# Six-rotor crop-spraying drone

**Who and why**
- For spray contractors and farm co-operatives that treat small, steep or wet fields which a tractor can't enter.
- Sold through farm dealers, who also repair it.

**Work**
- Carries 10 litres (10 kg) of spray. Take-off mass is 24.9 kg at most, to stay in the under-25 kg class.
- Hovers for 8 minutes at full mass on one charge.
- Sprays 3 L/min or more over a band at least 3 m wide, from 2 m above the crop. The spray circuit is rated at 3.5 bar.
- After losing one drive, it can still come down under control.

**Transport and turnaround**
- One person packs it by hand, without tools, onto 1.3 × 1.0 m of van floor, 0.6 m high, with its spray gear on.
- Batteries change without tools. The filling opening is at least 60 mm wide.

**Field conditions**
- Clears 75 mm of stubble and stands on a 20° slope, full or empty.
- Takes a landing of three times its full weight on one side.
- Works from 0 to 40 °C among dust, spray and farm chemicals. Sealing is IP54.

**Must fit**
- Chargers that customers own: 50.4 V at full charge.

**Business**
- 1,000 a year, middle-priced.
- Made by a plastics moulder with a light machine shop. Its presses have no slanted slides, and its tank moulds can't hold metal inserts.
- A dealer can replace a damaged arm without rewiring the craft.

---

## What the rotors must lift

At 24.9 kg the craft weighs 244 N, so each rotor carries 41 N in hover. The speed controllers cap the rotors at 5,300 rpm, which leaves a peak of 86 N per rotor for gusts and for flying with a drive lost. At 6,200 rpm the peak would be 86 × (6200/5300)² = 118 N, with more reserve for gusts, but the blades would run close to flutter. Propellers of 584 mm on a 702 mm radius leave 118 mm between neighbouring tips.

In hover I estimate 3,700 rpm and 1.2 N m. A 180 rpm/V outrunner gives 0.053 N m per ampere: 1.6 N m at its rated 30 A and 3.5 N m at 66 A. Peak thrust at 5,300 rpm asks 1.2 × (5300/3700)² = 2.5 N m. It therefore drives the propeller directly, and a reducer would only add mass.

Hover takes 1.2 N m × 387 rad/s = 465 W per shaft, or about 3.3 kW from the battery at 85% efficiency. That is 74 A at 44.4 V. Two six-cell 14 Ah packs in series give 50.4 V when full, and 80% of their charge lasts about 9 minutes. Packs of 16 Ah would last 10 minutes, but weigh 3.8 × 2/16 = 0.48 kg more.

## Arms that lift can't fold

Open, the craft measures nearly 2 m over the propeller tips, so the arms must fold. A horizontal pin would let them hang down. But lift would then act about the pin, with 86 N × 0.374 m = 32 N m on the fold's stop, and the folded pods would end 26 mm above the floor, down in the stubble.

I choose a vertical pin, 328 mm out and 22 mm to one side. Each arm swings 112° and snaps into a clip on its neighbour. A 6 mm shoulder screw is the pin, so the plastic eyes bear on a ground shank and never on a thread. A tapered tongue on the fixed half lies along the swinging barrel, and a hand-turned M38 × 2 sleeve draws over both. Ten turns move it 20 mm and free the tongue. With the sleeve tight, about 3.5 mm of travel remains for wear and creep.

The outer arm is a 30 × 1.2 mm carbon tube. Where it leaves the fold it sees 86 N × 315 mm on 750 mm³, or 36 MPa. The inner stub is a 35 mm aluminium extrusion. At the fuselage it carries 46 N m on about 1,400 mm³, or 33 MPa. Its walls are 1 mm thick, with a rib inside each flat where the screws need thread.

## One fuselage, six sockets

The fuselage is a single moulding in PA6-GF30, 330 × 318 mm and 60 mm high over its canopy posts, with ribs on both faces. Bolted plates would be simpler to tool, but would need sealing and aligning on every craft. The arm tunnels are moulded as windows that open downward. Since the presses have no slanted slides, the six sockets are then milled to size, which also sets the arms' angles.

## Tank low, batteries between

The tank is rotationally moulded in HDPE and holds 10.9 litres up to its deck. It rests on four clamps on the legs. Its 27 threaded inserts are screwed into blind moulded bosses, so none pierces the wall. Slots and wide holes at its mountings take the moulding's scatter. The sump lies forward, where liquid gathers as the craft flies nose down.

Packs on top of the canopy would be easy to reach, but would raise the empty craft's centre of mass by about 50 mm and leave hardly 15 mm under the height limit. I put them under the fuselage, on an aluminium plate over the tank. With one knob slackened, the plate slides back 15 mm, lifts off and comes out at the front.

## Spray gear that stays clear of the arms

Nozzles under the motors would need hoses across the arms' folds. A separate boom avoids that. Each half is 18 mm carbon tube clamped to a front leg, with its own hand-locked fold. The outer nozzles stand about 1.7 m apart. A 110° fan covers 5.7 m from 2 m up, so the four overlap. Together they pass 3.5 L/min at 2.4 bar, from a 5 L/min, 3.5 bar diaphragm pump under the tank.

## Landing on one skid

Three times full weight on one side puts about 366 N on each of two legs, which lean 21°. Without help from ground friction or the tank, a leg bends under 366 × sin 21° × 385 mm = 51 N m. On a 20 × 1 mm tube that is 187 MPa, below the yield of 6061-T6 at about 240 MPa.

## Processes that suit a thousand craft

Hinges, clamps, sockets and tees are moulded in PA6-GF30. The sockets for legs, booms and stubs are drilled or milled afterwards, because a mould core needs draft. The 6,000 pod housings and as many covers a year justify die casting in A380, which also gives the controllers their cooling fins. Propeller hubs and motor bells are cut from 7075-T6. The controller, battery and pump plates are laser-cut, so they need no dies.

## Wiring, sealing and order of build

Each arm has its own 60 A fuse, and no fuse is common to all rotors. The protection inside the two packs is common to them, so the packs' maker must still confirm that it never cuts the discharge in flight. The leads run inside the arm, with 50 mm of slack coiled in the stub for the 40 mm that folding draws out. Slit grommets and plugs let an arm come off with its harness. Foam seals close the canopy, the board tray and the pods, and membranes let them breathe.

The build starts with inserts and the distribution board, then arms, legs and tank, then booms and skids. Avionics, canopy, propellers and batteries follow.

## Check against the brief

**Mass: missed.** The budget is 14.9 kg empty. My sum of pieces is about 14.67 kg, and leads and hoses add about 0.6 kg, of which the twelve supply leads in the arms make 8.3 m × 43 g/m = 0.36 kg. That is about 15.27 kg. At 24.9 kg the craft lifts about 9.6 kg of spray, although the tank holds 10 litres.

**Flight.** Hover time works out at 9 minutes against 8, to be tested. With one drive lost and its opposite idling, four rotors carry 61 N each. That needs about 1.8 N m, above the continuous rating, and heading can't be held independently. The flight controller must therefore give up heading after a lost drive, to keep the craft level; this function has still to be specified. How long motors and speed controllers stand 1.8 N m before they overheat has to be worked out before release, and controlled descent is to be tested.

**Spraying.** The flow is met at 3.5 L/min. The 3 m band is met by geometry, but downwash must be tested. The push-in fittings and the hose tee are rated at 10 bar; the hoses and their clip, the blanking plugs, nozzles and moulded nozzle holders need a pressure test at 3.5 bar.

**Packing: met.** Folded, it covers about 1.15 × 0.85 m and stands 0.54 m high at the antenna. The boom hoses' loops have 75 mm to spare at each side. No tools are needed.

**Turnaround: met.** The opening is 69 mm inside the strainer, and the batteries change by hand.

**Ground.** Stubble clearance is met, with 86 mm under the inner nozzles. The slope is met against tipping: with the empty craft's centre of mass about 0.36 m up, it tips beyond 30°. Sliding on wet ground is to be tested. The leg tubes pass the hard landing; their sockets, inserts and skid tees are to be tested.

**Environment and supply.** IP54, chemicals and 0 to 40 °C are to be tested. Each pack is 25.2 V with its own plug, so a series charging lead must come with the craft, for the dealer to fit with the plug of the customer's charger. That lead isn't in the model yet. At 2 × 25.2 = 50.4 V the chargers' voltage is met. In series the fuller pack could be overcharged, so it must be tested that each pack stops its own charge at 25.2 V before any are charged this way. Arm replacement is met by the plugged harness. Price is not costed.

The blades are the weakest point. I estimate that flutter starts near 6,400 rpm when the nylon is damp and warm. The cap at 5,300 rpm stays 17% below that, where 6,200 rpm would leave 3%. At the cap each 39 g blade pulls 1.5 kN. They need a spin test in that state and regular inspection. Two other places miss the 35 MPa that I allow at peak thrust, since damp PA6-GF30 has a fatigue limit of about 35 to 40 MPa: the fold eyes, at an estimated 39 MPa, and the fuselage's underside, at 52 MPa. They need regular inspection too. The tank has no baffles, so slosh must be judged in flight.

## To do next

The model that follows has none of these changes yet; all four hold up its release.

1. Thicken the fold eyes and the fuselage's underside until both stay under 35 MPa at 86 N. A stress analysis has to show where the plastic must go.
2. Put baffles in the tank through its filler. Their shape has to be worked out: they must pass the neck, hold without piercing the wall, and rinse clean.
3. Save about 0.6 kg: the 0.37 kg over the budget, and 0.2 kg that 1 and 2 may add. Where it can come out without weakening the arms or the fuselage has to be worked out.
4. Add the series charging lead, and specify the flight controller's function for a lost drive.

design.py (build123d, millimetres) builds the pieces and their assembly, and ends with product, the parts list, where each made piece names the folder of its shop programs. Its other words: bodies: what moves as one, the first standing still; joins: how the copies of a body hold; joints: a tree, each at 0 in the pose drawn; stops: copies that meet at the end of a range; cables: drawn only; order: each copy with the way it comes from, and how far; show: about six seconds of the product at work; carries: the load of its use; yearly: how many are made in a year; spec: the ratings, loads, sizes and flows of such a product; drives: what moves each axis; tools: tool points with their payload; balances: it walks, flies, swims or balances. Part 1 of 4:

FILE: design.py
"""Six-rotor crop sprayer with folding arms, a 10 litre tank and a four-nozzle boom."""

import functools
import math

from build123d import *


DRAFT = 0.6  # moulded walls
CAST_DRAFT = 2  # die-cast walls
CORNER_R = 1  # inside corners of mouldings, about half a wall

# Arms. "Out" runs from the middle along an arm, "aside" across it, anticlockwise.
ARM_Z = 446
ARM_ANGLES = [0, 60, 120, 180, 240, 300]
ROTOR_OUT = 702
ROTOR_HAND = [1, -1, 1, -1, 1, -1]  # anticlockwise, clockwise
ROTOR_POSE = [84, -28, 27.5, 89, -26, 22]  # the hubs, from +x
BLADE_POSE = [2, 0, 0, 2, 0, 8]  # the blades, from their hub's line

# Fuselage
BODY_OUT, BODY_FACE, BODY_NOTCH = 165, 32, (133, 60)
BODY_HALF = 25  # half the height
BODY_WALL, RIB = 2.3, 1.2
WELL = 62  # to the flats of the six-sided well
RINGS, RIB_ASIDE = [78, 94, 110, 126, 142], 38
DECK = [(17.5, 88), (45.5, 136.5)]  # flat decks fore and aft
SOCKET_D, LEAD_WAY = 42.6, 25
SOCKET_SCREWS, SOCKET_SEAT = RINGS[1::3], 22.3
CANOPY_SCREW_OUT, CANOPY_POST = 156.5, 35
WELL_SCREW = (66, 38)
CAMERA_SCREW = (16, -148)
BOSS_D, INSERT_D, INSERT_L = 8, 4, 6  # M3 heat-set inserts
FOOT_BOSS_D, FOOT_INSERT_D, FOOT_INSERT_L = 9.6, 5, 8  # M4 heat-set inserts for the legs
AERIAL_AT, AERIAL_D, AERIAL_PITCH, AERIAL_STUD = [(38, 147.5), (-38, 147.5)], 6.35, 0.706, 9  # the radio's antennas hang on 1/4-36 studs
POCKET_FLATS, POCKET_DEEP, POCKET_BOSS_D = 5.7, 2, 9.2  # pockets and ribs keep M3 nuts from turning
LEAD_IN = 0.8  # at the mouth of each socket

# Canopy: three shallow domes, each (height of the crown, radius), one above the other
SEAL_T, SEAL_FITTED, SEAL_W = 3, 2, 3.2  # self-adhesive closed-cell foam
CANOPY_Z = ARM_Z + BODY_HALF + SEAL_FITTED
CANOPY_WALL = 1.8
WING_DOME, PANEL_DOME, SPINE_DOME = (31, 640), (33.5, 640), (37, 600)
PANEL_EDGE = [(104, -175), (117, -81), (121, -20), (117, 39), (98, 59), (78, 175)]
SPINE_EDGE = [(54, -175), (66, 0), (49, 175)]
CREASE_SLOPE = 0.7
CANOPY_SEAT, CANOPY_WELL_D, CANOPY_BOSS_D = 10, 7, 9.8
CANOPY_SLOT = (4.2, 3.6)  # the screws' slots point to the middle, and take 1.2 of shrinkage between canopy and fuselage
SEAL_BACK = 0.5  # the foam stays behind the rim, clear of the gate's vestige

# Avionics
VOLTS = 50.4
FC_PLATE, FC_PLATE_T = (146, 90), 2
FC_SIZE, PMU_SIZE, RECEIVER_SIZE = (73, 48, 23), (53, 34, 14), (52, 36, 13)
PAD_T, DECK_Y = 1, 110
PDB_SIZE, PDB_T = (144, 88), 2
XT60_OUT, XT60_PITCH, XT30_AT, XT30_PITCH = 38, 7.2, [(0, -20), (0, -9)], 5
MAIN_PADS, LEAD_HOLE, MAIN_D = [(-9, 6), (9, 6)], 4.5, 6.5
TRAY_NOSE, TRAY_DEEP, TRAY_WALL = 22, 14, 2
GROMMET_AT, GROMMET_HOLE = [(0, 58), (0, -58)], 19
VENT_AT, DRAIN_AT = (-56, 0), (56, 0)
SIGNAL_PLUG, SIGNAL_SHROUD, SIGNAL_PITCH, SIGNAL_RISE = (4.4, 3.4, 4), 0.3, 10, 13
PLUG_GRIP = 0.04
REAR_LEADS = [(-3.8, 0, MAIN_D), (3.8, 0, MAIN_D)]  # x, y and diameter in the grommet
FRONT_LEADS = {"camera": (-3.5, -3, 3), "antenna": (-4, 1, 3), "pump": (2, 3.5, 5), "meter": (2.5, -2.5, 3)}

# Arm stub and its collar
STUB, STUB_R = 35, 13
STUB_WALL, STUB_RIB, STUB_RIB_W = 1, 3.2, 5  # a rib inside each flat carries the threads
STUB_FROM, STUB_TO, STUB_PLAY = 66, 318, 0.3
COLLAR_D, COLLAR_L, COLLAR_RIBS, COLLAR_GRIP = 51, 19, 36, 0.8

# Arm fold; x from the pin
FOLD_OUT, FOLD_ASIDE, FOLD_ANGLE = 328, 22, 112
ROOT_D, ROOT_FROM, ROOT_FLAT = 42.4, -66, 20.5
ROOT_SCREWS = [-51, -21]
FOLD_FACE, HEAD_HALF, FORK_HALF, KNUCKLE_HALF, KNUCKLE_R = 9, 21.5, 24, 18, 8
FOLD_PIN, FOLD_PIN_L, FOLD_BORE, FOLD_CORE = 6, 50, 6.1, 5.8  # an ISO 7379 shoulder screw: lugs and eye bear on its ground shank only
FOLD_BOSS, FOLD_BOSS_D = FOLD_PIN_L / 2 - 0.1, 11.6  # its nut seats on the shoulder, and leaves the fork free
TONGUE_END, TONGUE_IN, TONGUE_LEAN, SEAT_ROOT, SEAT_TIP = 33, 17, 0.22, 21.2, 19.2  # the tongue lies on the barrel, under a 1 in 12 taper that the sleeve grips
SEAT_RELIEF = 0.06  # off the barrel's half of the taper, so that the sleeve meets the tongue first
LOCK_D, LOCK_PITCH = 38, 2  # M38 x 2
BARREL_THREAD, BARREL_END, TUBE_START = 36, 59, 12
TUBE_KEY = 22
SLEEVE_FROM, SLEEVE_RIBS_END, SLEEVE_TO, SLEEVE_D, SLEEVE_RIBS = 14, 52, 70.5, 48, 30
TAKE_UP, SLEEVE_MOUTH = 4, 1.2  # travel left for scatter, creep and wear: 0.6 on the taper's diameter
SLEEVE_THREAD, SLEEVE_RELIEF, SLEEVE_FLOOR = TONGUE_END + TAKE_UP + 0.2, BARREL_END - 0.8, BARREL_END + TAKE_UP + 0.2
KNUCKLE_IN, KNUCKLE_BLEND, KNUCKLE_HOLLOW = 4, 2, (14.6, 13.4)  # at peak thrust 25 MPa where it meets the barrel and 39 at the bore's edge, in hover 12 and 23
KNUCKLE_SLOTS = [(1.3, 5.8), (10.4, 13.3)]  # up and down from the arm's axis
FAN_DEEP = 2.5, 4, 6.5  # the root's pockets, in its lugs, beside them and behind them
CLIP_AT, CLIP_HALF, CLIP_T, CLIP_REACH, CLIP_MOUTH, CLIP_BORE = (1, -34), 17, 9, 54.5, 26, 3.2
CLIP_STOP, CLIP_CROWN = 136, 8  # at its stop the crowned jaw takes the folded tube short of the pod, 6 degrees off square
TUBE_D, TUBE_WALL = 30, 1.2
FEED_D, FEED_ASIDE, FEED_Z, SIGNAL_D, SIGNAL_Z = 4.5, 3.4, -2, 2, 4  # the leads in the arm
GRIP_T, GRIP_SQUEEZE, GRIP_SLIT, GRIP_X = 4, 1, 0.6, -41  # their grommets in the fuselage and the pod's neck
COIL_FROM, COIL_R, COIL_PITCH, COIL_TURNS = 104, 8, 56, 3  # 50 mm of slack in the stub, for the 40 that the fold draws out

# Motor pod; x from the rotor's axis, z from the arm's
DRUM_D, DRUM_H, DRUM_ROOF, DRUM_WALL = 68, 15.5, 13.5, 1.8
CLAMP_FROM, CLAMP_TO, CLAMP_D, CLAMP_GAP = -92, -42, 34, 0.6
CLAMP_SCREWS = [(x, s * 20) for x in (-80, -73) for s in (1, -1)]
CLAMP_EAR, KEY_SCREW_X, KEY_SEAT = 6, -62, 18.5
RIDGE_TO, RIDGE_HALF = -52, 5.5
FIN_PITCH, FIN_T, BOX_FIN_T, FIN_REACH, FIN_DEEP = 4.5, 1.9, 1.4, 23.5, 19.5
POD_PLAN = [(38.5, 25), (-30, 25), (-42, 16)]
HOOD_TIP, LENS_TIP, LENS_HALF, LENS_DEEP = 43, 46, 15, 8
LENS_WALL = 1.6
COVER_FLOOR, COVER_WALL, COVER_FLANGE, POD_GASKET_T = 11, 1.5, 2.4, 1  # the gasket is closed-cell silicone foam
COVER_PEG, COVER_PEG_D, COVER_PEG_H = (19, 24.3), 2.4, 2  # four pegs centre gasket and cover in the drum
COVER_SCREWS = [(a * 10.5, b * 28) for a in (1, -1) for b in (1, -1)]
COVER_STOP_ASIDE, COVER_STOP_D, COVER_STOP_H = 2.6, 3.2, 0.45  # the clamp closes on the tube first; then a stop beside each screw limits the gasket's squeeze
COVER_BOSS_W = 7.6  # each screw's boss runs into the drum's wall, so that the gasket has a land of 1.7 inside screw and stop
LEAD_WAY_END, NECK_END = -28.6, -26  # the neck runs on past the leads' way, and closes the tray's floor
POD_VENT, POD_VENT_HOLE, POD_VENT_D, POD_VENT_T = (-20, 10), 3, 8, 0.3  # the controller's room breathes through a membrane under the stator
PHASE_HOLE, PHASE_HOLE_D, PHASE_D, PHASE_PITCH = (18, 16), 10, 2.4, 3
CAN_D, CAN_L, CAN_RISE, CAN_X, CAN_ASIDE, CAN_PITCH = 10, 12.5, 3.2, 7.9, 0.35, 7.5  # a bulk capacitor on each half bridge
BEARING_ID, BEARING_OD, BEARING_W, BEARING_SEAT, SHOULDER_BORE = 10, 22, 6, 22.02, 19.4  # two 6900, bonded in H7 seats either side of a shoulder
BEARING_Z, PRELOAD_FITTED, PRELOAD_DRAWN = [DRUM_ROOF, 29.5], 0.8, 1.2  # a wave washer on the upper one preloads the pair
TOWER_D, TOWER_TOP = 27.95, BEARING_Z[1] + BEARING_W
STATOR_D, STATOR_BORE, STATOR_Z, STATOR_H, SLOTS, MAGNETS = 62, 28, 19.5, 15, 24, 28
BELL_D, RING_Z, RING_TOP, RING_BORE, BELL_TOP = 70, 17, 38, 67, 44
VENTS, VENT_W, VENT_H, VANE_T = 12, 12, 2.6, 1.4
SHAFT_END, SHAFT_HEAD_D, SHAFT_HEAD_H, SHAFT_PRESS, SHAFT_PLAY = 10.5, 14, 2, 0.03, 0.04
SHAFT_SLIP, SHAFT_BORE, SHAFT_BORE_L = 0.02, 6, 30
GROOVE_D, GROOVE_W = 9.6, 1.1  # DIN 471 circlip for a 10 mm shaft
ESC_X, ESC_SIZE, ESC_T = 1, (64, 44), 1.6
ESC_RISE, GAP_PAD_T = 0.6, 0.75  # the gap pad is squeezed by a fifth
ESC_Z = ESC_RISE - COVER_FLOOR
ESC_FEED, ESC_SIGNAL, ESC_PHASES = (-27, 6.5), (-28, 0), [(22.5, y) for y in (-12, 0, 12)]  # its solder pads
ESC_SCREWS = [(a * 28.5, b * 18.5) for a in (1, -1) for b in (1, -1)]

# Propeller, 23 x 8.8 inch
PROP_SCREW, PIVOT_OUT, PIVOT_D = 12.5, 24.5, 6
HUB_L, HUB_W, HUB_T, HUB_BOSS_D, POST_D = 64, 15, 5, 20, 5.8
CAP_PLATE_T, CAP_STEP, CAP_CROWN, HUB_SCREW_HEAD = 5, 3.2, (59, 10.5), 6.72
EYE_D, EYE_T, WASHER_D, WASHER_T = 17, 10, 14, 0.5  # a 39 g blade pulls 1.5 kN at 5300 rpm: 14 MPa in the eye's net section
CORD_D, CORD_FITTED, CORD_SEAT_D, CORD_SEAT = 1.5, 1.2, 9.7, 0.9  # an O-ring under the lower washer gives each blade its friction
EYE_Z = CORD_FITTED - CORD_SEAT + WASHER_T + EYE_T / 2
POST_H = EYE_Z + EYE_T / 2 + WASHER_T  # the screws clamp the plate on the hub's block, metal to metal
PIVOT_L, PIVOT_LEAD, PIVOT_PRESS = 20, 1.2, 0.012  # ISO 8734, m6 in a reamed through hole, which takes its +-0.5 of length
PIVOT_RISE, PIVOT_PLAY = 4.1, 0.04  # pressed to this height in the plate; less its chamfers it bears on 2.9 there and on 2 to 3 in the hub: 62 MPa at most
PIVOT_PLATE_DEEP = PIVOT_RISE + 0.1
PILOT_DEEP, PROP_SCREW_SINK = 2.3, 2
BLADE_ROOT = [(29, 6.8, -6.8, 0, 5.6), (36, 11.2, -13.4, 3.5, 4.9), (43, 16, -21, 10.5, 4.4), (51, 18.3, -27, 15.5, 4.2), (60, 19, -30, 18, 4.2)]
BLADE_SPAN = [BLADE_ROOT[-1], (90, 19, -31.5, 18.5, 4.3), (120, 18, -29, 16, 4.3), (150, 16.5, -25.7, 13.5, 4), (180, 15, -22.3, 11.5, 3.5), (210, 13.2, -19, 10, 2.9), (240, 11.5, -15.8, 8.4, 2.2), (272, 9.7, -12.3, 7, 1.6)]
BLADE_TIP = [BLADE_SPAN[-1], (279, 9.2, -11.4, 7, 1.55), (285, 8.2, -9.8, 7, 1.5), (289.5, 6.2, -7.3, 7, 1.45), (292, 3, -4, 7, 1.4)]
BLADE_BLEND = [(27, 7.4, -7.7, 0, 5.8), (31, 7.7, -8.1, 0.7, 5.7), (36, 7.4, -7.8, 3.5, 5.7), (43, 6, -6, 10.5, 5.7), (51, 3.6, -3.6, 15.5, 5), (56, 1.2, -1.2, 17, 1.2)]  # the teardrop that leads the eye into the blade
BLEND_R = 1.5  # all round the teardrop, whose flanks carry the pull from the eye's sides past the blade's thin edges
TRAILING_T, BLADE_RISE = 0.85, 1.6
CAMBER = 0.048  # of the chord: 41 N in hover at 3700 rpm, 86 N at 5300

# Landing gear; lengths along a leg count from the skid's axis
SKID_X, SKID_HALF, FOAM_D, FOAM_FROM = 253, 250, 34, 98
SKID_Z = FOAM_D / 2
LEG_Y, LEG_LEAN, LEG_D, LEG_WALL = 75, 21, 20, 1
LEG_TOP = (ARM_Z - BODY_HALF - SKID_Z) / math.cos(math.radians(LEG_LEAN))
LEG_FROM, LEG_SHORT = 11, 9
FOOT_L, FOOT_D, FOOT_BORE, FOOT_BOLT, FOOT_FLANGE = 48, 26, 20.25, 34, 4  # the sockets under the fuselage
FOOT_SCREWS, GUSSET_T, GUSSET_L = [(a * 15, b * 18) for a in (1, -1) for b in (1, -1)], 2.8, 26
TEE_RUN, TEE_STEM, TEE_WALL, TEE_BOLT, TEE_EAR, SPLIT = 22, 62, 2.8, 48, 4, 0.3
TEE_EARS, TEE_BOLTS = [(-17, 17), (17, 17)], [(0, 0), (0, TEE_BOLT)]
TEE_SEAT = 13

# Tank
TANK_WALL, TANK_R = 3, 8
TANK_FACETS = [0, 19, 52, 90]  # directions of its faces, from the side to the end
# height, then the distance of each face from the middle, all TANK_R inside the skin
TANK_ROWS = [(156, 60, 88, 115, 124), (178, 114, 137, 160, 157), (222, 150, 176, 198, 192), (268, 130, 158, 175, 165)]
TANK_DECK, TANK_FLOOR, TANK_BELT = TANK_ROWS[-1][0] + TANK_R, TANK_ROWS[0][0] - TANK_R, TANK_ROWS[2][0]
SHOULDER_X, SHOULDER_TOP = 109, 291
LEDGE_Z, LEDGE_X, LEDGE_SPREAD, LEDGE_FILLET = 240, 132, 15, 4.5  # the ledges look down, and rest on the leg clamps
FILLER_Y, FILLER_Z, FILLER_HOLE = 226, 296, 76
FILLER_ROWS = [(200, 26, 158), (TANK_BELT + 4, 59, 148), (FILLER_Z - TANK_R, 48, 178)]  # height, to the flats, front face
SUMP_Y, SUMP_D, SUMP_Z, SUMP_HOLE = -58, 56, 136, 20  # forward, where the floor falls as the craft sprays nose down
NECK_D, NECK_PITCH, NECK_H, NECK_FLANGE = 84, 3, 22, 3  # M84 x 3
CAP_D, CAP_WALL, CAP_DEEP, CAP_RELIEF, CAP_LAND_D, GASKET_T, GASKET_FITTED = 92, 3, 19, 6, 73, 2, 1.7
BREATHER_D = 8
TANK_NUT_D, TANK_NUT_L = 8, 10  # M5 inserts; they cut their own thread, since the mould holds no inserts
TANK_PILOT_D, TANK_PILOT_L = 7.1, 11  # their blind holes are moulded, and the wall runs unbroken round each
DECK_NUTS = [(s * x, -123) for s in (1, -1) for x in (38, 58)]
SHOULDER_NUTS = [(s * SHOULDER_X, y) for s in (1, -1) for y in (-72, 72)]
PLATE_STUDS, PLATE_KNOB, PLATE_SLIDE, PLATE_BACK = [(72, 142), (-72, 142)], (0, -131), 15, 147
TANK_SCATTER = 0.01  # of each distance between the tank's inserts; holes and slots that meet them allow for it
WIDE_D, WIDE_T = 15, 2  # heavy washers, DIN 7349 M5, bridge them
STUD_D, STUD_H = 8, 3  # a stud is a spacer under such a washer, in a keyhole like the knob's
STUD_SLOT = STUD_D + 2 * PLATE_STUDS[0][0] * TANK_SCATTER + 1  # with room for 50 K of warmth
TAB_HOLE, TAB_EDGE = 8.5, 8.5  # the screws at the ledges stray 1.6 at most
PLATE_Z, PLATE_T = TANK_DECK, 2
PACK_SIZE, PACK_FRONT, STRAP_X, STRAP_W, STRAP_T = (180, 62, 74), -7, 45, 20, 1.5
TANK_CLAMP_AT, TANK_CLAMP_L, TAB_T, CLAMP_D_OUT = 234, 24, 4.4, 26
TAB_RIB, CLAMP_BOLT = 3.6, -6  # a rib under the tab, and a cross bolt through the leg
TAB_ROOT_R = 1.5  # where tab and ears meet the collar
PINCH_AT, PINCH_EAR = 16.5, 4.5
PLUG_CLAMP_AT, PLUG_CLAMP_TURN, PLUG_X, PLUG_Z, PLUG_HALF = 358, 83, -46, [10, 26], 15  # one plug for each pack
COUPLER_AT, COUPLER_D, COUPLER_L = 306, 16, 40  # the tank's plug on the right rear leg
TIE_W, LEG_TIES, BOOM_TIE = 3.6, [COUPLER_AT + 10, COUPLER_AT + 32], 120

# Pump, meter and tee on their plate
PUMP_NUT_Y, PUMP_NUT_HALF, PUMP_SLOT = 55, 45, (8.4, 6)  # the slots point to the middle, the way that the tank shrinks
PUMP_NUTS = [(a * PUMP_NUT_HALF, PUMP_NUT_Y + b * PUMP_NUT_HALF) for a in (1, -1) for b in (1, -1)]
PUMP_PLATE_T = 3
PUMP_PLATE_Z = TANK_FLOOR - PUMP_PLATE_T
PUMP_Y, PUMP_DROP, PUMP_PORT_Y = 58, 27, 42
PUMP_FEET = [(a * 31, y) for a in (1, -1) for y in (16, -26)]
METER_AT, METER_FEET, SPLITTER_AT = (84, 22), [(-17, 10), (-17, -10)], (-78, 20)
SUCTION_D, SPIGOT_D = 14, 10.5  # soft hose 10 x 14, bent no tighter than R45

# Booms; x from the leg's axis
BOOM_AT, BOOM_RISE, BOOM_D, BOOM_WALL = 136, 6.5, 18, 1
BOOM_FROM, BOOM_FOLD, BOOM_END, NOZZLES_AT = 17, 355, 671, [255, 647]
BOOM_TEE_L, BOOM_TEE_RUN, BOOM_TEE_BOLT = 76, 20, 62
BOOM_TEE_EARS, BOOM_TEE_BOLTS = [(-17, -4), (13, 18), (23, -17)], [(0, 0), (BOOM_TEE_BOLT, 0)]  # a bolt through each tube
JOINT_L, JOINT_D, JOINT_ASIDE, JOINT_LUG, JOINT_FLOOR, BOOM_ANGLE = 36, 24, 18, 7, 3, 165
JOINT_PINCH, JOINT_EAR, JOINT_CORE, JOINT_WAY = [18, 30], 15.5, 17.3, 11
DISC_D, DISC_T, DISC_FREE, DISC_FITTED, JOINT_WASHER_T = 12, 0.6, 1, 0.7, 1  # a disc spring gives the fold 1 N m of drag
HOLDER_L, PORT_Z, PORT_HALF, HOLDER_FOOT, HOLDER_EAR, HOLDER_EAR_D = 18, -24, 12, -38, 17, 16
PORT_D, PORT_PITCH = 9.73, 0.907  # G1/8
NOZZLE_DROP = 27
NOZZLE_NUT_T, NOZZLE_STUD, NOZZLE_GAP = 4, 11, 1  # each fan is turned in line with the boom and locked by a sealing nut
VALVE_SIDE = [180, 180, 0, 180]  # which way each anti-drip valve points, right boom first

# Antenna and camera
MAST_ARM, MAST_OUT, MAST_D, MAST_WALL, MAST_FOOT, MAST_L = 4, 200, 12, 1, 22, 58
MAST_CLAMP_W, MAST_EAR, MAST_SOCKET = 16, 24.5, 38
MAST_EARS = [(0, MAST_EAR), (0, -MAST_EAR)]
MAST_RELIEF = 4  # degrees that the bore's flanks open toward the split, so that the mould's halves shut on a slope
ANTENNA_D, ANTENNA_H = 62, 15
CAMERA_HALF, CAMERA_DEEP, LAMP_X, LAMP_Z = 48, 28, 33, -8

ADD, CUT, KEEP = Mode.ADD, Mode.SUBTRACT, Mode.INTERSECT
X, Y, Z = Vector(1, 0, 0), Vector(0, 1, 0), Vector(0, 0, 1)
ALONG_X = Plane.YZ  # a sketch in (y, z), drawn along x
ALONG_Y = Plane.ZX  # a sketch in (z, x), drawn along y
UPRIGHT = Plane.XZ  # a sketch in (x, z), drawn along -y


def turned(point, angle):
    c, s = math.cos(math.radians(angle)), math.sin(math.radians(angle))
    return (point[0] * c - point[1] * s, point[0] * s + point[1] * c)


def widen(length, angle=DRAFT):
    """How much a diameter or width changes over a length of draft."""
    return 2 * length * math.tan(math.radians(angle))


def both_sides(half):
    """An outline from its half on +x."""
    return [*half, *((-p[0], *p[1:]) for p in reversed(half))]


def both_flanks(half):
    """An outline from its half on +y."""
    return [*half, *((p[0], -p[1], *p[2:]) for p in reversed(half))]


def four_ways(quarter):
    return both_flanks(both_sides(quarter))


def corners(point):
    return [(a * point[0], b * point[1]) for a in (1, -1) for b in (1, -1)]


def level(points, z):
    return [(p[0], p[1], z) for p in points]


def seat(at, way=Z):
    """The place of a fastener whose head faces that way."""
    return Plane(origin=at, z_dir=way).location


def outline(points, inset=0):
    """A sketch through corners (x, y) or (x, y, radius)."""
    area = sum(a[0] * b[1] - b[0] * a[1] for a, b in zip(points, [*points[1:], points[0]]))
    with BuildSketch() as sketch:
        Polygon(*[p[:2] for p in (points if area > 0 else points[::-1])], align=None)
        if inset:
            offset(amount=-inset, kind=Kind.INTERSECTION)
        for p in points:
            if len(p) > 2 and p[2] > inset:
                fillet(sketch.vertices().sort_by_distance((p[0], p[1], 0))[0], p[2] - inset)
    return sketch.sketch.face()


def oblong(x0, x1, y0, y1, radius=0):
    return outline([(x0, y0, radius), (x1, y0, radius), (x1, y1, radius), (x0, y1, radius)])


def stub_section(size):
    """The stub's rounded square, or a parallel of it."""
    return oblong(-size / 2, size / 2, -size / 2, size / 2, STUB_R + (size - STUB) / 2)


def socket_mouth(x, way):
    """The lead-in of a stub's socket, which opens toward way."""
    return drawn(stub_section(STUB + STUB_PLAY + 2 * LEAD_IN), x, x - way * LEAD_IN, 45, ALONG_X)


def drawn(sketch, start, end, draft=0, plane=Plane.XY):
    """The solids of a sketch drawn from start to end across its plane, narrowing by the draft."""
    solids = []
    for face in [f for s in (sketch if isinstance(sketch, list) else [sketch]) for f in s.faces()]:
        face, rise = face if face.normal_at().Z > 0 else -face, Z * abs(end - start)
        solid = Solid.extrude_taper(face, rise, draft) if draft else Solid.extrude(face, rise)
        solids.append(plane.offset(start).location * (solid if end > start else solid.mirror(Plane.XY)))
    return solids


def pad(sketch, start, end, draft=0, plane=Plane.XY, mode=ADD):
    add(drawn(sketch, start, end, draft, plane), mode=mode)


def pad_both_ways(sketch, half, draft=DRAFT, plane=Plane.XY, mode=ADD):
    """Drawn from the parting plane into both halves of the mould."""
    add(drawn(sketch, 0, half, draft, plane)[0].fuse(*drawn(sketch, 0, -half, draft, plane)), mode=mode)


def sharp_edges(shape, inside=True):
    """The edges of a shape's inside corners, or of its outside ones."""
    sides, found = {}, []
    for face in shape.faces():
        for edge in face.edges():
            sides.setdefault(edge, []).append(face)
    for edge, faces in sides.items():
        if len(faces) == 2:
            a, b = (face.normal_at(edge @ 0.5) for face in faces)
            if a.get_angle(b) > 20 and (faces[0].distance_to(edge @ 0.5 + (b - a * a.dot(b)).normalized() * 0.05) < 0.025) == inside:
                found.append(edge)
    return found


def eased(room, mouth, radius=CORNER_R):
    """The room of a pocket, rounded in every corner but at its mouth, which is a plane."""
    room = room.solid()
    return room.fillet(radius, [edge for edge in sharp_edges(room, inside=False) if abs(mouth.to_local_coords(edge @ 0.5).Z) > 0.01])


def pegs(places, way, length, d, draft=0):
    """The solids of round bosses or holes, narrowing by the draft."""
    planes = [Plane(origin=p, z_dir=way) for p in places]
    return [Solid.make_cone(d / 2, (d - widen(length, draft)) / 2, length, p) if draft else Solid.make_cylinder(d / 2, length, p) for p in planes]


def rods(places, way, length, d, draft=0, mode=ADD):
    add(pegs(places, way, length, d, draft), mode=mode)


def spun(profile, mode=ADD):
    """A profile of (radius, z) turned about z."""
    revolve(UPRIGHT * outline(profile), Axis.Z, mode=mode)


def spun_x(profile, arc=360, start=0, mode=ADD):
    """A profile of (x, radius) turned about x."""
    revolve(Rot(start, 0, 0) * outline(profile), Axis.X, arc, mode=mode)


def fluted(d, depth, count, land=0.3):
    """A round outline with grooves."""
    step = 360 / count
    return outline([turned((r, 0), step * (k + f)) for k in range(count) for r, f in ((d / 2, 0), (d / 2, land), (d / 2 - depth, land + 0.25), (d / 2 - depth, 0.75))])


def coned(sketch, start, end, ratio, mode=ADD):
    loft([Pos(0, 0, start) * sketch, Pos(0, 0, end) * sketch.scale(ratio, about=(0, 0, 0))], ruled=True, mode=mode)


COARSE = {2.5: 0.45, 3: 0.5, 4: 0.7, 5: 0.8}


def hole(at, along, depth, d=None, tap=None, tap_depth=None, pitch=None, countersink=None):
    """A drilled hole; a tapped one is drilled to its core size."""
    entry = {"at": list(at), "along": list(along), "depth": depth, "d": d or round(round((tap - (pitch or COARSE[tap])) * 20) / 20, 2)}
    if tap:
        entry.update({"tap": tap, "tap_depth": tap_depth or depth}, **({"pitch": pitch} if pitch else {}))
    return dict(entry, countersink=countersink) if countersink else entry


def drill(holes):
    """Takes the holes out, each with its drill point, and threads at their major diameter."""
    tools = []
    for h in holes:
        r, deep = h["d"] / 2, h["depth"]
        wide, long = h.get("tap", 2 * r) / 2, h.get("tap_depth", deep)
        steps = [(wide, long), (r, long), (r, deep)] if wide > r and long < deep else [(wide, deep)]
        mouth = [(h["countersink"] / 2, 0), (wide, h["countersink"] / 2 - wide)] if "countersink" in h else [(wide, 0)]
        profile = UPRIGHT * outline([(0, 0), *mouth, *steps, (0, deep + 0.6 * r)])
        tools.append(seat(h["at"], h["along"]) * Solid.revolve(profile, 360, Axis.Z))
    add(tools, mode=CUT)


# ---------------------------------------------------------------- fuselage and canopy

BODY_PLAN = four_ways([(BODY_OUT, BODY_FACE), BODY_NOTCH, turned((BODY_OUT, -BODY_FACE), 60), turned((BODY_OUT, BODY_FACE), 60)])
BODY_NOSE = turned((BODY_OUT, BODY_FACE), 60)[1]
FOOT_X = SKID_X - LEG_TOP * math.sin(math.radians(LEG_LEAN))
FOOT_INSERTS = [(x + dx, y + dy) for x, y in corners((FOOT_X, LEG_Y)) for dx, dy in FOOT_SCREWS]
CAMERA_INSERTS = [CAMERA_SCREW, (-CAMERA_SCREW[0], CAMERA_SCREW[1])]
CANOPY_SCREWS = [turned((CANOPY_SCREW_OUT, 0), a) for a in ARM_ANGLES]


def hexagon(flats):
    return [turned((flats / math.cos(math.radians(30)), 0), a + 30) for a in ARM_ANGLES]


def tray_outline(inset=0, radius=4):
    """The tray's rim lies on the innermost ring of cross walls."""
    flats = RINGS[0] + TRAY_WALL / 2
    nose = (TRAY_NOSE, (flats - TRAY_NOSE / 2) / math.cos(math.radians(30)))
    return outline(four_ways([(*p, radius) if radius else p for p in (hexagon(flats)[0], nose)]), inset)


def deck(side, inset=0):
    return outline(both_sides([(x, side * y) for x, y in DECK]), inset)


def rib(x0, x1, y0, y1):
    return oblong(x0 - RIB / 2, x1 + RIB / 2, y0 - RIB / 2, y1 + RIB / 2)


def top_ribs():
    """Rings across each arm's tunnel, and ribs along it."""
    slope = math.tan(math.radians(30))
    sector = [rib(r, r, -r * slope, r * slope) for r in RINGS] + [rib(*SOCKET_SCREWS, t, t) for t in (RIB_ASIDE, -RIB_ASIDE)] + [Rot(0, 0, 30) * rib(WELL, 200, 0, 0)]
    fore_and_aft = [outline(both_sides([(x, side * y) for x, y in ((8, WELL), DECK[0], DECK[1], (DECK[1][0] + 18, BODY_NOSE + 6))])) for side in (1, -1)]
    bars = [face for a in ARM_ANGLES for bar in sector for face in (Rot(0, 0, a) * bar - fore_and_aft).faces()]
    return bars + [rib(0, 0, -200, 200)] + [rib(x, x, *sorted((side * DECK[1][1], side * 200))) for x in (-RIB_ASIDE / 2, RIB_ASIDE / 2) for side in (1, -1)]


def under_ribs():
    """A frame through the bosses of each leg with a spoke to the well, a rib through each of the camera's bosses, the arms' tunnels, and a land for the tray's seal."""
    (dx, dy), (x, y), tunnel = FOOT_SCREWS[0], CAMERA_SCREW, (SOCKET_D - widen(BODY_HALF) - RIB) / 2
    quarter = [(FOOT_X + s * dx, FOOT_X + s * dx, 0, LEG_Y + dy) for s in (1, -1)] + [(FOOT_X - dx, 200, LEG_Y + s * dy, LEG_Y + s * dy) for s in (1, -1)] + [(x, x, DECK[1][1], 200)]
    quarter += [(BODY_NOTCH[0] - 3, 200, LEG_Y - dy, LEG_Y)]  # behind the notch
    bars = [rib(*sorted((a * x0, a * x1)), *sorted((b * y0, b * y1))) for x0, x1, y0, y1 in quarter for a, b in corners((1, 1))]
    spoke = rib(WELL, (LEG_Y - dy) / math.sin(math.radians(30)) - RIB / 2, 0, 0)  # ties the corners of well and land to a leg's frame
    bars += [Rot(0, 0, a + 30 * side) * spoke for a in ARM_ANGLES[::3] for side in (1, -1)]
    return bars + [Rot(0, 0, a) * rib(WELL, 200, -tunnel, tunnel) for a in ARM_ANGLES] + [rib(0, 0, -100, 100), tray_outline(-0.2, 0) - tray_outline(TRAY_WALL + 0.2, 0)]


def rib_cells(ribs):
    """The pockets between the ribs on one face of the fuselage."""
    room = outline(BODY_PLAN, BODY_WALL + 0.3) - outline(hexagon(WELL + BODY_WALL)) - [deck(side, -BODY_WALL) for side in (1, -1)]
    return [cell for cell in (room - ribs).faces() if cell.area > 0.6 * cell.outer_wire().length]


def top_pocket(cell):
    """A pocket from above, down to the middle web and to the vault of the nearest arm's tunnel."""
    arm = min(ARM_ANGLES, key=lambda a: (cell.center() - Vector(turned((BODY_OUT, 0), a))).length)
    vault = Rot(0, 0, arm) * Solid.revolve(oblong(WELL + 1, BODY_OUT - 1, 0, SOCKET_D / 2), 180, Axis.X)
    return eased(drawn(cell, BODY_HALF, BODY_WALL / 2, DRAFT)[0] - vault, Plane.XY.offset(BODY_HALF))


def socket_windows():
    """One arm's tunnel as moulded: the windows between its cross walls, which open downward."""
    half = STUB / 2 - 0.4
    section = both_sides([(7, half), (half, 7), (half + widen(BODY_HALF + 8) / 2, -BODY_HALF - 1)])
    edges = [STUB_FROM, *(r + s * BODY_WALL / 2 for r in RINGS for s in (-1, 1)), BODY_OUT - BODY_WALL - 0.3]
    between = drawn([oblong(a, b, -SOCKET_D, SOCKET_D) for a, b in zip(edges[::2], edges[1::2])], -BODY_HALF, BODY_HALF, DRAFT)
    return [window & drawn(outline(section), WELL, BODY_OUT, plane=ALONG_X)[0] for window in between]


def make_fuselage(moulded=False):
    """The right half, mirrored."""
    web, deep, roof = BODY_WALL / 2, BODY_HALF - BODY_WALL / 2, STUB / 2 + 0.5
    round_about = lambda solids: [Rot(0, 0, a) * solid for a in ARM_ANGLES for solid in solids]
    stub_screws = [turned((out, 0), a) for a in ARM_ANGLES for out in SOCKET_SCREWS]
    right = lambda shapes: [shape for shape in shapes if shape.center().X > -1]
    belly = Plane.XY.offset(-BODY_HALF)
    under = drawn(rib_cells(under_ribs()), -BODY_HALF, -web, DRAFT) + drawn([deck(1), deck(-1)], -BODY_HALF, BODY_HALF - BODY_WALL, DRAFT)
    pockets = [top_pocket(cell) for cell in right(rib_cells(top_ribs()))] + [eased(room, belly) for room in right(under)]
    windows = [eased(room, belly) for room in socket_windows()]
    bosses = pegs(level(CANOPY_SCREWS, roof), Z, CANOPY_POST - roof, BOSS_D + 0.6, DRAFT)
    bosses += pegs(level(stub_screws, roof), Z, BODY_HALF - roof, 9.4, DRAFT) + pegs(level(stub_screws, roof), -Z, BODY_HALF + roof, 9.6, DRAFT)
    bosses += pegs(level(FOOT_INSERTS, 0), -Z, BODY_HALF, FOOT_BOSS_D + 0.6, DRAFT)
    holes = pegs(level(corners(WELL_SCREW), -BODY_HALF), Z, deep, 2.5, DRAFT)  # for tapping screws
    holes += pegs(level(FOOT_INSERTS, -BODY_HALF), Z, FOOT_INSERT_L, FOOT_INSERT_D) + pegs(level(FOOT_INSERTS, FOOT_INSERT_L - BODY_HALF), Z, deep - FOOT_INSERT_L, FOOT_INSERT_D - 0.2, DRAFT)
    holes += pegs(level(AERIAL_AT, -web), Z, BODY_WALL, AERIAL_D + 0.15)
    for way, places in ((Z, corners(WELL_SCREW)), (-Z, corners(WELL_SCREW) + CAMERA_INSERTS)):
        bosses += pegs(level(places, 0), way, BODY_HALF, BOSS_D + 0.6, DRAFT)
        holes += pegs(level(stub_screws, way.Z * SOCKET_SEAT), way, 3, 6.4) + pegs(level(stub_screws, way.Z * SOCKET_SEAT), -way, SOCKET_SEAT, 3.7, DRAFT) + drawn(outline([(*p, 2 * CORNER_R) for p in hexagon(WELL)]), way.Z * BODY_HALF, 0, DRAFT)
    for places, z, way, cored in ((CANOPY_SCREWS, CANOPY_POST, -Z, 15), (corners(WELL_SCREW), BODY_HALF, -Z, deep), (CAMERA_INSERTS, -BODY_HALF, Z, deep)):
        holes += pegs(level(places, z), way, INSERT_L, INSERT_D) + pegs(level(places, z + way.Z * INSERT_L), way, cored - INSERT_L, INSERT_D - 0.2, DRAFT)
    sockets = drawn(stub_section(STUB + STUB_PLAY), STUB_FROM, BODY_OUT + 1, plane=ALONG_X) + pegs([(WELL - 1, 0, 0)], X, 10, LEAD_WAY)  # milled, since the press has no slanted slides
    sockets += socket_mouth(BODY_OUT, 1)
    with BuildPart() as body:
        pad_both_ways(outline(BODY_PLAN), BODY_HALF)
        split(bisect_by=Plane.YZ)
        add(pockets + right(round_about(windows)), mode=CUT)
        add(right(bosses))
        add(right(holes + ([] if moulded else round_about(sockets))), mode=CUT)
        mirror(about=Plane.YZ)
    return body.part.fix()


def dome(crown, radius, wall):
    with BuildPart() as part:
        with BuildSketch(UPRIGHT):
            with BuildLine():
                rim = (200, crown - radius + math.sqrt((radius - wall) ** 2 - 200**2))
                RadiusArc((0, crown - wall), rim, radius - wall)
                Polyline(rim, (200, -10), (0, -10), (0, crown - wall))
            make_face()
        revolve(axis=Axis.Z)
    return part.part


def raised_panel(edge, shape, wall):
    """The part of a dome between two sloping creases."""
    crown, radius = shape
    wires = []
    for z in (-11, 45):
        side = [Vector(x + (crown - (x * x + y * y) / (2 * radius) - z) * CREASE_SLOPE - wall * math.hypot(1, CREASE_SLOPE), y, z) for x, y in edge]
        other = [Vector(-p.X, p.Y, z) for p in reversed(side)]
        arcs = lambda: [Edge.make_three_point_arc(*side), Edge.make_line(side[-1], other[0]), Edge.make_three_point_arc(*other), Edge.make_line(other[-1], side[0])]
        wires.append(Wire(arcs()) if len(edge) == 3 else Wire.make_polygon(side + other))
    return dome(crown, radius, wall) & Solid.make_loft(wires, ruled=True)


def canopy_domes(wall):
    return [dome(*WING_DOME, wall), raised_panel(PANEL_EDGE, PANEL_DOME, wall), raised_panel(SPINE_EDGE, SPINE_DOME, wall)]


def canopy_skirt(wall):
    return drawn(outline([(*p, 4) for p in BODY_PLAN], wall), -wall / 2, 45, 2)[0]


def make_canopy():
    post_top = ARM_Z + CANOPY_POST - CANOPY_Z
    wings, *panels = [eased(room & canopy_skirt(CANOPY_WALL), Plane.XY.offset(-CANOPY_WALL / 2)) for room in canopy_domes(CANOPY_WALL)]
    slots = [Pos(*at) * SlotOverall(*CANOPY_SLOT, rotation=a) for at, a in zip(CANOPY_SCREWS, ARM_ANGLES)]
    with BuildPart() as canopy:
        for form in canopy_domes(0):
            add(form)
        add(canopy_skirt(0), mode=KEEP)
        fillet(sharp_edges(canopy.part), CORNER_R)
        add(wings.fuse(*panels), mode=CUT)
        add([dome(*(PANEL_DOME if a % 180 else WING_DOME), 0.8) & boss for a, boss in zip(ARM_ANGLES, pegs(level(CANOPY_SCREWS, post_top), Z, 10, CANOPY_BOSS_D, -1))])
        add(pegs(level(CANOPY_SCREWS, CANOPY_SEAT), Z, 10, CANOPY_WELL_D, -2) + drawn(slots, 0, CANOPY_SEAT), mode=CUT)
    return canopy.part


def make_canopy_seal():
    with BuildPart() as seal:
        plan = [(*p, SEAL_W + 1) for p in BODY_PLAN]
        extrude(outline(plan, SEAL_BACK) - outline(plan, SEAL_BACK + SEAL_W), amount=SEAL_T, dir=Z)
    return seal.part


def make_controller_plate():
    with BuildPart() as plate:
        with BuildSketch():
            RectangleRounded(*FC_PLATE, 6)
            with Locations(*corners(WELL_SCREW)):
                Circle(1.7, mode=CUT)
            with GridLocations(108, 0, 2, 1):
                SlotOverall(44, 16, rotation=90, mode=CUT)  # the signal leads come up here
        extrude(amount=FC_PLATE_T)
    return plate.part


def make_distribution_board():
    with BuildPart() as board:
        with BuildSketch():
            RectangleRounded(*PDB_SIZE, 5)
            with Locations(*corners(WELL_SCREW)):
                Circle(1.6, mode=CUT)
            with Locations(*MAIN_PADS, *(turned((XT60_OUT, s * XT60_PITCH / 2), a) for a in ARM_ANGLES for s in (1, -1))):
                Circle(LEAD_HOLE / 2, mode=CUT)
            with Locations(*[(x + s * XT30_PITCH / 2, y) for x, y in XT30_AT for s in (1, -1)]):
                Circle(1.35, mode=CUT)
        extrude(amount=PDB_T)
    return board.part


def make_board_tray():
    """The fuselage's underside is z = 0."""
    floor = TRAY_WALL - TRAY_DEEP
    with BuildPart() as tray:
        pad(tray_outline(), -SEAL_FITTED, -TRAY_DEEP, 2)
        fillet(tray.faces().sort_by(Axis.Z)[0].edges(), CORNER_R + TRAY_WALL)
        pad(tray_outline(TRAY_WALL), -SEAL_FITTED, floor, 2, mode=CUT)
        rods(level(corners(WELL_SCREW), floor), Z, -floor - PDB_T, 10.6, 1)
        fillet(sharp_edges(tray.part), CORNER_R)
        rods(level(corners(WELL_SCREW), -TRAY_DEEP), Z, TRAY_DEEP - PDB_T - TRAY_WALL, 6.8, 1, CUT)
        rods(level(corners(WELL_SCREW), -TRAY_DEEP), Z, TRAY_DEEP, 3.2, mode=CUT)
        rods(level(GROMMET_AT, -TRAY_DEEP), Z, TRAY_WALL, GROMMET_HOLE, mode=CUT)
        rods(level([VENT_AT, DRAIN_AT], -TRAY_DEEP), Z, TRAY_WALL, BREATHER_D, mode=CUT)
    return tray.part


def make_tray_seal():
    with BuildPart() as seal:
        extrude(tray_outline(-0.5) - tray_outline(TRAY_WALL + 0.5), amount=SEAL_T, dir=Z)
    return seal.part


# ---------------------------------------------------------------- arm

AROUND = [Z, Y, -Z, -Y]
STUB_HOLES = [hole(X * out + w * (STUB / 2), -w, STUB_RIB + 2.5, tap=3, tap_depth=STUB_RIB + 1.3) for out in SOCKET_SCREWS for w in (Z, -Z)]
STUB_HOLES += [hole(X * (FOLD_OUT + x) + w * (STUB / 2), -w, STUB_RIB + 2.5, tap=3, tap_depth=STUB_RIB + 1.3) for x in ROOT_SCREWS for w in AROUND]


def stub_bore():
    wall, rib_top, half = STUB / 2 - STUB_WALL, STUB / 2 - STUB_RIB, STUB_RIB_W / 2
    side = [(wall, -half - 1, 0.8), (rib_top, -half, 0.8), (rib_top, half, 0.8), (wall, half + 1, 0.8), (wall, wall, STUB_R - STUB_WALL)]
    return outline([(*turned(p, a), p[2]) for a in (0, 90, 180, 270) for p in side])


def make_stub():
    with BuildPart() as stub:
        pad(stub_section(STUB), STUB_FROM, STUB_TO, plane=ALONG_X)
        pad(stub_bore(), STUB_FROM, STUB_TO, plane=ALONG_X, mode=CUT)
        drill(STUB_HOLES)
    return stub.part

def make_stub_collar():
    """A rubber boot along z, with the fuselage's face on z = 0. It grips the stub at its waist."""
    back, waist = COLLAR_L - 2.5, STUB - COLLAR_GRIP
    with BuildPart() as collar:
        coned(fluted(COLLAR_D, 0.7, COLLAR_RIBS), 0, COLLAR_L, 0.98)
        rods([(0, 0, 0)], Z, back, COLLAR_D - 4.4, DRAFT, CUT)
        pad(stub_section(waist + 3.6), back, 0, DRAFT)
        pad(stub_section(waist + widen(back)), 0, back, DRAFT, mode=CUT)
        pad(stub_section(waist), back, COLLAR_L, mode=CUT)
    return collar.part


STUB_END = STUB_TO - FOLD_OUT
ROOT_HOLES = [hole(X * x + w * 22, -w, 6, d=3.4) for x in ROOT_SCREWS for w in AROUND]
ROOT_HOLES += [hole((0, FOLD_ASIDE, FOLD_BOSS), -Z, 2 * FOLD_BOSS + 1, d=FOLD_BORE), hole((*CLIP_AT, HEAD_HALF), -Z, 2 * HEAD_HALF + 1, d=CLIP_BORE)]


def about_pin(x, y, angle):
    """A point given from the fold's pin, turned about it."""
    p = turned((x, y), angle)
    return (p[0], p[1] + FOLD_ASIDE)


def gap_wedge(half, at, start, end):
    """The room between two lugs, drafted along y; it is 2 x half high at y = at."""
    high = lambda y: half + widen((y - at) * math.copysign(1, end - start)) / 2
    return drawn(outline([(start, -high(start)), (end, -high(end)), (end, high(end)), (start, high(start))]), -30, 30, plane=ALONG_X)[0]


def fork_gap():
    """Room for the swinging knuckle; its back face stops the fold."""
    back, inner = -KNUCKLE_R - 0.5, KNUCKLE_IN - 0.7
    heel = about_pin((back + KNUCKLE_R * math.sin(math.radians(FOLD_ANGLE))) / math.cos(math.radians(FOLD_ANGLE)), KNUCKLE_R, FOLD_ANGLE)
    plan = [heel, about_pin(40, KNUCKLE_R, FOLD_ANGLE), (FOLD_FACE + 3, 57), (FOLD_FACE + 3, inner), (4.5, inner), (-6.2, 15.6), (back + 0.1, 19)]
    return drawn(outline(plan), -FORK_HALF, FORK_HALF)[0] & gap_wedge(KNUCKLE_HALF + 0.2, FOLD_ASIDE, 0, 60)


def clip_gap():
    """Room for the clip; a web between its lugs is its stop."""
    way = turned((-1, 0), CLIP_STOP)
    face = lambda x: (x, CLIP_AT[1] + (CLIP_T / 2 + (x - CLIP_AT[0]) * way[1]) / way[0])
    web = outline([(5.8, -10), face(6.1), face(FOLD_FACE + 1), (FOLD_FACE + 1, -10)])
    return gap_wedge(CLIP_HALF + 0.03, CLIP_AT[1], -11, -70) - drawn(web, -20, 20)


def root_pockets():
    return drawn([oblong(z - 4.6, z + 4.6, -16, -13) for z in (-11.5, 0, 11.5)], 32, 13, DRAFT, ALONG_Y)


def root_core(size):
    """The stub's socket, size wide at its floor, and the room of the lead beyond it."""
    with BuildPart() as core:
        pad(stub_section(size + widen(STUB_END - ROOT_FROM)), ROOT_FROM, STUB_END, DRAFT, ALONG_X)
        pad(stub_section(size - 0.6), STUB_END, FOLD_FACE - 3.5, DRAFT, ALONG_X)
        pad(oblong(STUB_END + 1.5, FOLD_FACE, 13, 30), -20, 20, mode=CUT)
        rods([(STUB_END, -1, 0)], X, FOLD_FACE - STUB_END, 24, DRAFT)
    return core.part


def make_hinge_root(moulded=False):
    """The fixed half of the fold."""
    fork = [(-7, -1), (-7, 2), (-18, 8), (-17.5, 28.5, 3), (-6, 31.5, 5), (FOLD_FACE + 1, 31.5, 12), (FOLD_FACE + 1, -1)]
    head = [(FOLD_FACE + 1, 0), (FOLD_FACE + 1, -39.5, 6), (-4, -39.5, 4), (-7, -20), (-7, 0)]
    rays = ((114, 150, 6.8, 8.4, 11.5), (150, 184, 6.8, 13, 15), (248, 280, 6.8, 15, 14), (280, 312, 6.8, 14, 10), (216, 248, 6.8, 19, 15), (184, 216, 9.8, 15, 19))
    fan = [outline([about_pin(r, 0, a) for r, a in ((near, a0 + 8), (far0, a0 + 4), (far1, a1 - 4), (near, a1 - 8))]) for a0, a1, near, far0, far1 in rays]
    with BuildPart() as root:
        pad_both_ways(outline(head), HEAD_HALF)
        pad_both_ways(outline(fork), FORK_HALF)
        pad(oblong(FOLD_FACE, 20, -50, 50), -30, 30, mode=CUT)
        add(clip_gap(), mode=CUT)
        for z in (1, -1):
            for cells, deep in zip((fan[:4], fan[4:5], fan[5:]), FAN_DEEP):
                pad(cells, z * FORK_HALF, z * (FORK_HALF - deep), DRAFT, mode=CUT)
            pad(outline([(-2, z * HEAD_HALF), (3, z * HEAD_HALF), (11, z * FORK_HALF), (-2, z * FORK_HALF)]), -20, 20, plane=ALONG_X, mode=CUT)  # the lugs blend into the head
            pad(oblong(-5, 7, -17, -7.5), z * HEAD_HALF, z * (HEAD_HALF - 1.2), mode=CUT)
            rods([(0, FOLD_ASIDE, z * FORK_HALF)], Z * z, FOLD_BOSS - FORK_HALF, FOLD_BOSS_D, 10)
            rods([(0, FOLD_ASIDE, z * FOLD_BOSS)], Z * -z, FOLD_BOSS - KNUCKLE_HALF + 0.5, FOLD_CORE, DRAFT, CUT)
        add(root_pockets(), mode=CUT)
        spun_x([(ROOT_FROM, 0), (ROOT_FROM, 22), (ROOT_FROM + 3.5, 22), (ROOT_FROM + 4.3, ROOT_D / 2), (FOLD_FACE, ROOT_D / 2), (FOLD_FACE, 0)])
        for s in (1, -1):  # flats for the screw heads
            pad(oblong(ROOT_FROM + 4.5, -17.5, -7, 7), s * ROOT_FLAT, s * 25, mode=CUT)
            pad(outline(both_flanks([(s * ROOT_FLAT, 0), (s * (ROOT_FLAT - 0.07), 7), (s * 23, 7)])[:-1]), ROOT_FROM + 4.5, -17.5, plane=ALONG_X, mode=CUT)
        rods([(sum(ROOT_SCREWS) / 2, 0, 19)], Z, 2.7, 12)
        add(fork_gap(), mode=CUT)
        tongue = outline([(FOLD_FACE, TONGUE_IN), (FOLD_FACE, SEAT_ROOT), (TONGUE_END, SEAT_TIP), (TONGUE_END, TONGUE_IN + TONGUE_LEAN)])
        add(Solid.revolve(tongue, 360, Axis.X) & drawn(outline([(FOLD_FACE, -3.2), (TONGUE_END, -3.6), (TONGUE_END, -25), (FOLD_FACE, -25)]), -25, 25)[0])
        add(root_core(STUB - 1.2), mode=CUT)
        if not moulded:
            pad(stub_section(STUB + STUB_PLAY), ROOT_FROM, STUB_END, plane=ALONG_X, mode=CUT)  # milled to fit, since the core needs draft
            add(socket_mouth(ROOT_FROM, -1), mode=CUT)
            drill(ROOT_HOLES)
    return root.part


TIP_HOLES = [hole((TUBE_KEY, SEAT_ROOT, 0), -Y, 8, d=4.1), hole((0, FOLD_ASIDE, KNUCKLE_HALF), -Z, 2 * KNUCKLE_HALF + 1, d=FOLD_BORE)]


def knuckle_pockets():
    """Slots from the side, between ribs that run from the eye to the barrel."""
    slots = drawn([oblong(*sorted((z * low, z * high)), 4.7, 8.4) for low, high in KNUCKLE_SLOTS for z in (1, -1)], FOLD_ASIDE + KNUCKLE_R + 1, 16.4, DRAFT, ALONG_Y)
    return [slot.fillet(0.9, slot.edges().sort_by(SortBy.LENGTH)[-4:]) for slot in slots]


def knuckle_hollow():
    """From behind, between the flanges that carry the arm's moment."""
    return drawn(oblong(-5, KNUCKLE_HOLLOW[0], -KNUCKLE_HOLLOW[1], KNUCKLE_HOLLOW[1], 1.2), -KNUCKLE_R, FOLD_FACE, DRAFT, ALONG_X)[0]


def seat_radius(x):
    """The taper that tongue, barrel and sleeve share."""
    return SEAT_ROOT - (SEAT_ROOT - SEAT_TIP) * (x - FOLD_FACE) / (TONGUE_END - FOLD_FACE)


def make_hinge_tip(moulded=False):
    """The swinging half of the fold, which carries the tube."""
    crest, front, back = LOCK_D / 2, FOLD_FACE + 0.6, FOLD_ASIDE + KNUCKLE_R
    knuckle = [(front, KNUCKLE_IN), (5, KNUCKLE_IN), about_pin(KNUCKLE_R - 0.1, 0, 218), (0, back - 0.1), (2.5, back), (front, back)]
    toe = front + KNUCKLE_BLEND
    blend = outline([(FOLD_FACE, 18), (FOLD_FACE, SEAT_ROOT + KNUCKLE_BLEND + 1), (front - 0.3, SEAT_ROOT + KNUCKLE_BLEND + 1), (front - 0.3, seat_radius(toe) + KNUCKLE_BLEND), (toe, seat_radius(toe) - 0.15), (toe, 18)])
    with BuildPart() as tip:
        pad_both_ways(outline(knuckle), KNUCKLE_HALF)
        for z in (1, -1):
            rods([(0, FOLD_ASIDE, 0)], Z * z, KNUCKLE_HALF, 2 * KNUCKLE_R, DRAFT)
            rods([(0, FOLD_ASIDE, z * KNUCKLE_HALF)], Z * -z, KNUCKLE_HALF, FOLD_CORE, DRAFT, CUT)
        pad(oblong(-KNUCKLE_R - 0.1, 1 - KNUCKLE_R, FOLD_ASIDE - 2, FOLD_ASIDE + 2), -2.2, 2.2)  # the gate is cut off on this flat
        add(Solid.revolve(blend, 360, Axis.X) & drawn(oblong(0, toe, 0, back), -KNUCKLE_HALF, KNUCKLE_HALF)[0])
        add([*knuckle_pockets(), knuckle_hollow()], mode=CUT)
        spun_x([(FOLD_FACE, 0), (FOLD_FACE, TONGUE_IN), (TONGUE_END, TONGUE_IN + TONGUE_LEAN), (TONGUE_END + 1, 17.6), (BARREL_THREAD - 0.8, 17.6), (BARREL_THREAD + 0.6, crest), (BARREL_END - 1.3, crest), (BARREL_END, crest - 1.3), (BARREL_END, 0)])
        spun_x([(FOLD_FACE, 10), (FOLD_FACE, SEAT_ROOT - SEAT_RELIEF), (TONGUE_END, SEAT_TIP - SEAT_RELIEF), (TONGUE_END, 10)], 180, -90)
        rods([(TUBE_START, 0, 0)], X, BARREL_END - TUBE_START, TUBE_D + 0.08, -0.52, CUT)
        rods([(BARREL_END, 0, 0)], -X, LEAD_IN, TUBE_D + 0.9 + LEAD_IN, 30, CUT)
        rods([(0, -2, 0)], X, TUBE_START, 21, mode=CUT)
        if not moulded:
            drill(TIP_HOLES)
    return tip.part


def make_lock_sleeve(moulded=False):
    """Along z. Its mouth is a slow taper that presses the tongue on the barrel; taper and thread are turned in one chucking."""
    taper = lambda z: (seat_radius(z) - 0.25 * moulded, z)
    band = SLEEVE_FROM + 7
    mouth = [(seat_radius(SLEEVE_FROM) + SLEEVE_MOUTH, SLEEVE_FROM), taper(SLEEVE_FROM + SLEEVE_MOUTH + 0.25 * moulded)]
    cored = [taper(SLEEVE_THREAD), (17.75, SLEEVE_THREAD), (17.4, SLEEVE_FLOOR)]
    threaded = [taper(SLEEVE_THREAD - 2), (LOCK_D / 2, SLEEVE_THREAD), (LOCK_D / 2, SLEEVE_RELIEF), (19.2, SLEEVE_RELIEF), (19.2, SLEEVE_FLOOR), (17.4, SLEEVE_FLOOR)]  # cut on the lathe
    with BuildPart() as sleeve:
        spun([(0, SLEEVE_FROM), (SLEEVE_D / 2, SLEEVE_FROM), (SLEEVE_D / 2 - 0.1, band), (22.1, band), (21.7, SLEEVE_RIBS_END + 1), (21.4, SLEEVE_FLOOR + 1.8), (19, SLEEVE_FLOOR + 3.3), (17.2, SLEEVE_TO), (0, SLEEVE_TO)])
        coned(fluted(SLEEVE_D - 0.4, 1.5, SLEEVE_RIBS, 0.25), band, SLEEVE_RIBS_END, 0.975)
        spun([(0, SLEEVE_FROM), *mouth, *(cored if moulded else threaded), (15.6, SLEEVE_FLOOR + 4), (15.5, SLEEVE_TO), (0, SLEEVE_TO)], CUT)
    return sleeve.part


def make_arm_clip():
    """Pivot on z; the jaw, toward -x, takes the neighbour's folded tube."""
    r, lip = TUBE_D / 2, -CLIP_REACH - 19
    throat = -CLIP_REACH - math.sqrt(r * r - (CLIP_MOUTH / 2) ** 2)
    with BuildPart() as clip:
        side = both_flanks([(-1, CLIP_HALF - 0.1), (-16, CLIP_HALF - 0.1, 10), (-35, 14, 10), (-47, 19, 10), (-59, 19.4, 10), (throat - 5, 17, 4), (lip, 18.5)])
        mouth = both_flanks([(-CLIP_REACH, CLIP_MOUTH / 2), (throat - 3, CLIP_MOUTH / 2), (lip - 1, 15.5)])
        pad_both_ways(outline(side), CLIP_T / 2, plane=UPRIGHT)
        for y in (1, -1):
            rods([(-CLIP_REACH, 0, 0)], Y * y, CLIP_T / 2, TUBE_D + 0.2, -CLIP_CROWN, CUT)
            pad(outline(mouth), y * CLIP_T / 2, 0, DRAFT, UPRIGHT, CUT)
        rods([(0, 0, -CLIP_HALF)], Z, 2 * CLIP_HALF, CLIP_T + 0.4)
        cells = [oblong(x - 3.2, x + 3.2, z * tall - tall * 0.4, z * tall + tall * 0.4) for x, tall in ((-9.5, 10), (-17.5, 9.6), (-25.5, 8.8), (-33.5, 8.4)) for z in (-1, 0, 1)]
        for y in (1, -1):
            pad(cells, y * CLIP_T / 2, y, DRAFT, UPRIGHT, CUT)
            rods([(-41, y * CLIP_T / 2, z * 13) for z in (1, -1)], Y * -y, CLIP_T / 2 - 1, 2.8, DRAFT, CUT)
        rods([(0, 0, -CLIP_HALF)], Z, 2 * CLIP_HALF, CLIP_BORE, mode=CUT)
    return clip.part


def make_lead_grommet():
    """Seals the leads where they leave the fuselage and where they enter the pod, and takes their pull. Its y is the arm's z.
    It is slit to each hole, so that it goes on a finished harness; its seat squeezes the slits shut."""
    with BuildPart() as grommet:
        with BuildSketch():
            Circle(LEAD_WAY / 2 + GRIP_SQUEEZE)
            for x, y, d in ((FEED_ASIDE, FEED_Z, FEED_D), (-FEED_ASIDE, FEED_Z, FEED_D), (0, SIGNAL_Z, SIGNAL_D)):
                with Locations(Pos(x, y) * Rot(0, 0, math.degrees(math.atan2(y, x)))):
                    Circle(d / 2, mode=CUT)
                    Rectangle(LEAD_WAY, GRIP_SLIT, align=(Align.MIN, Align.CENTER), mode=CUT)
        extrude(amount=GRIP_T)
    return grommet.part


def make_arm_tube():
    """Roll-wrapped carbon tube, bought cut and drilled."""
    end = ROTOR_OUT - FOLD_OUT
    with BuildPart() as tube:
        spun_x([(TUBE_START, TUBE_D / 2), (end + CLAMP_TO, TUBE_D / 2), (end + CLAMP_TO, TUBE_D / 2 - TUBE_WALL), (TUBE_START, TUBE_D / 2 - TUBE_WALL)])
        rods([(TUBE_KEY, 0, 0)], Y, TUBE_D, 4.1, mode=CUT)
        rods([(end + KEY_SCREW_X, 0, 0)], Z, TUBE_D, 4.1, mode=CUT)
    return tube.part


# ---------------------------------------------------------------- motor pod

CLAMP_FINS = [CLAMP_FROM + 3 + FIN_PITCH * k for k in range(11)]
BOX_FINS = [CLAMP_FINS[-1] + FIN_PITCH * k for k in range(4, 18)]
SHOULDER_Z = (BEARING_Z[0] + BEARING_W, BEARING_Z[1])
LENS_BACK = POD_PLAN[0][0] - 4.5


def fins(stations, profile, deep, thick=FIN_T):
    """Cooling fins across the pod, thinning toward z = deep."""
    blank = drawn(outline(profile), CLAMP_FROM, HOOD_TIP, plane=ALONG_X)[0]
    near = min(profile, key=lambda p: abs(p[1]))[1]
    add([blank & drawn(oblong(x - thick / 2, x + thick / 2, -40, 40), near, deep, 1.2)[0] for x in stations])
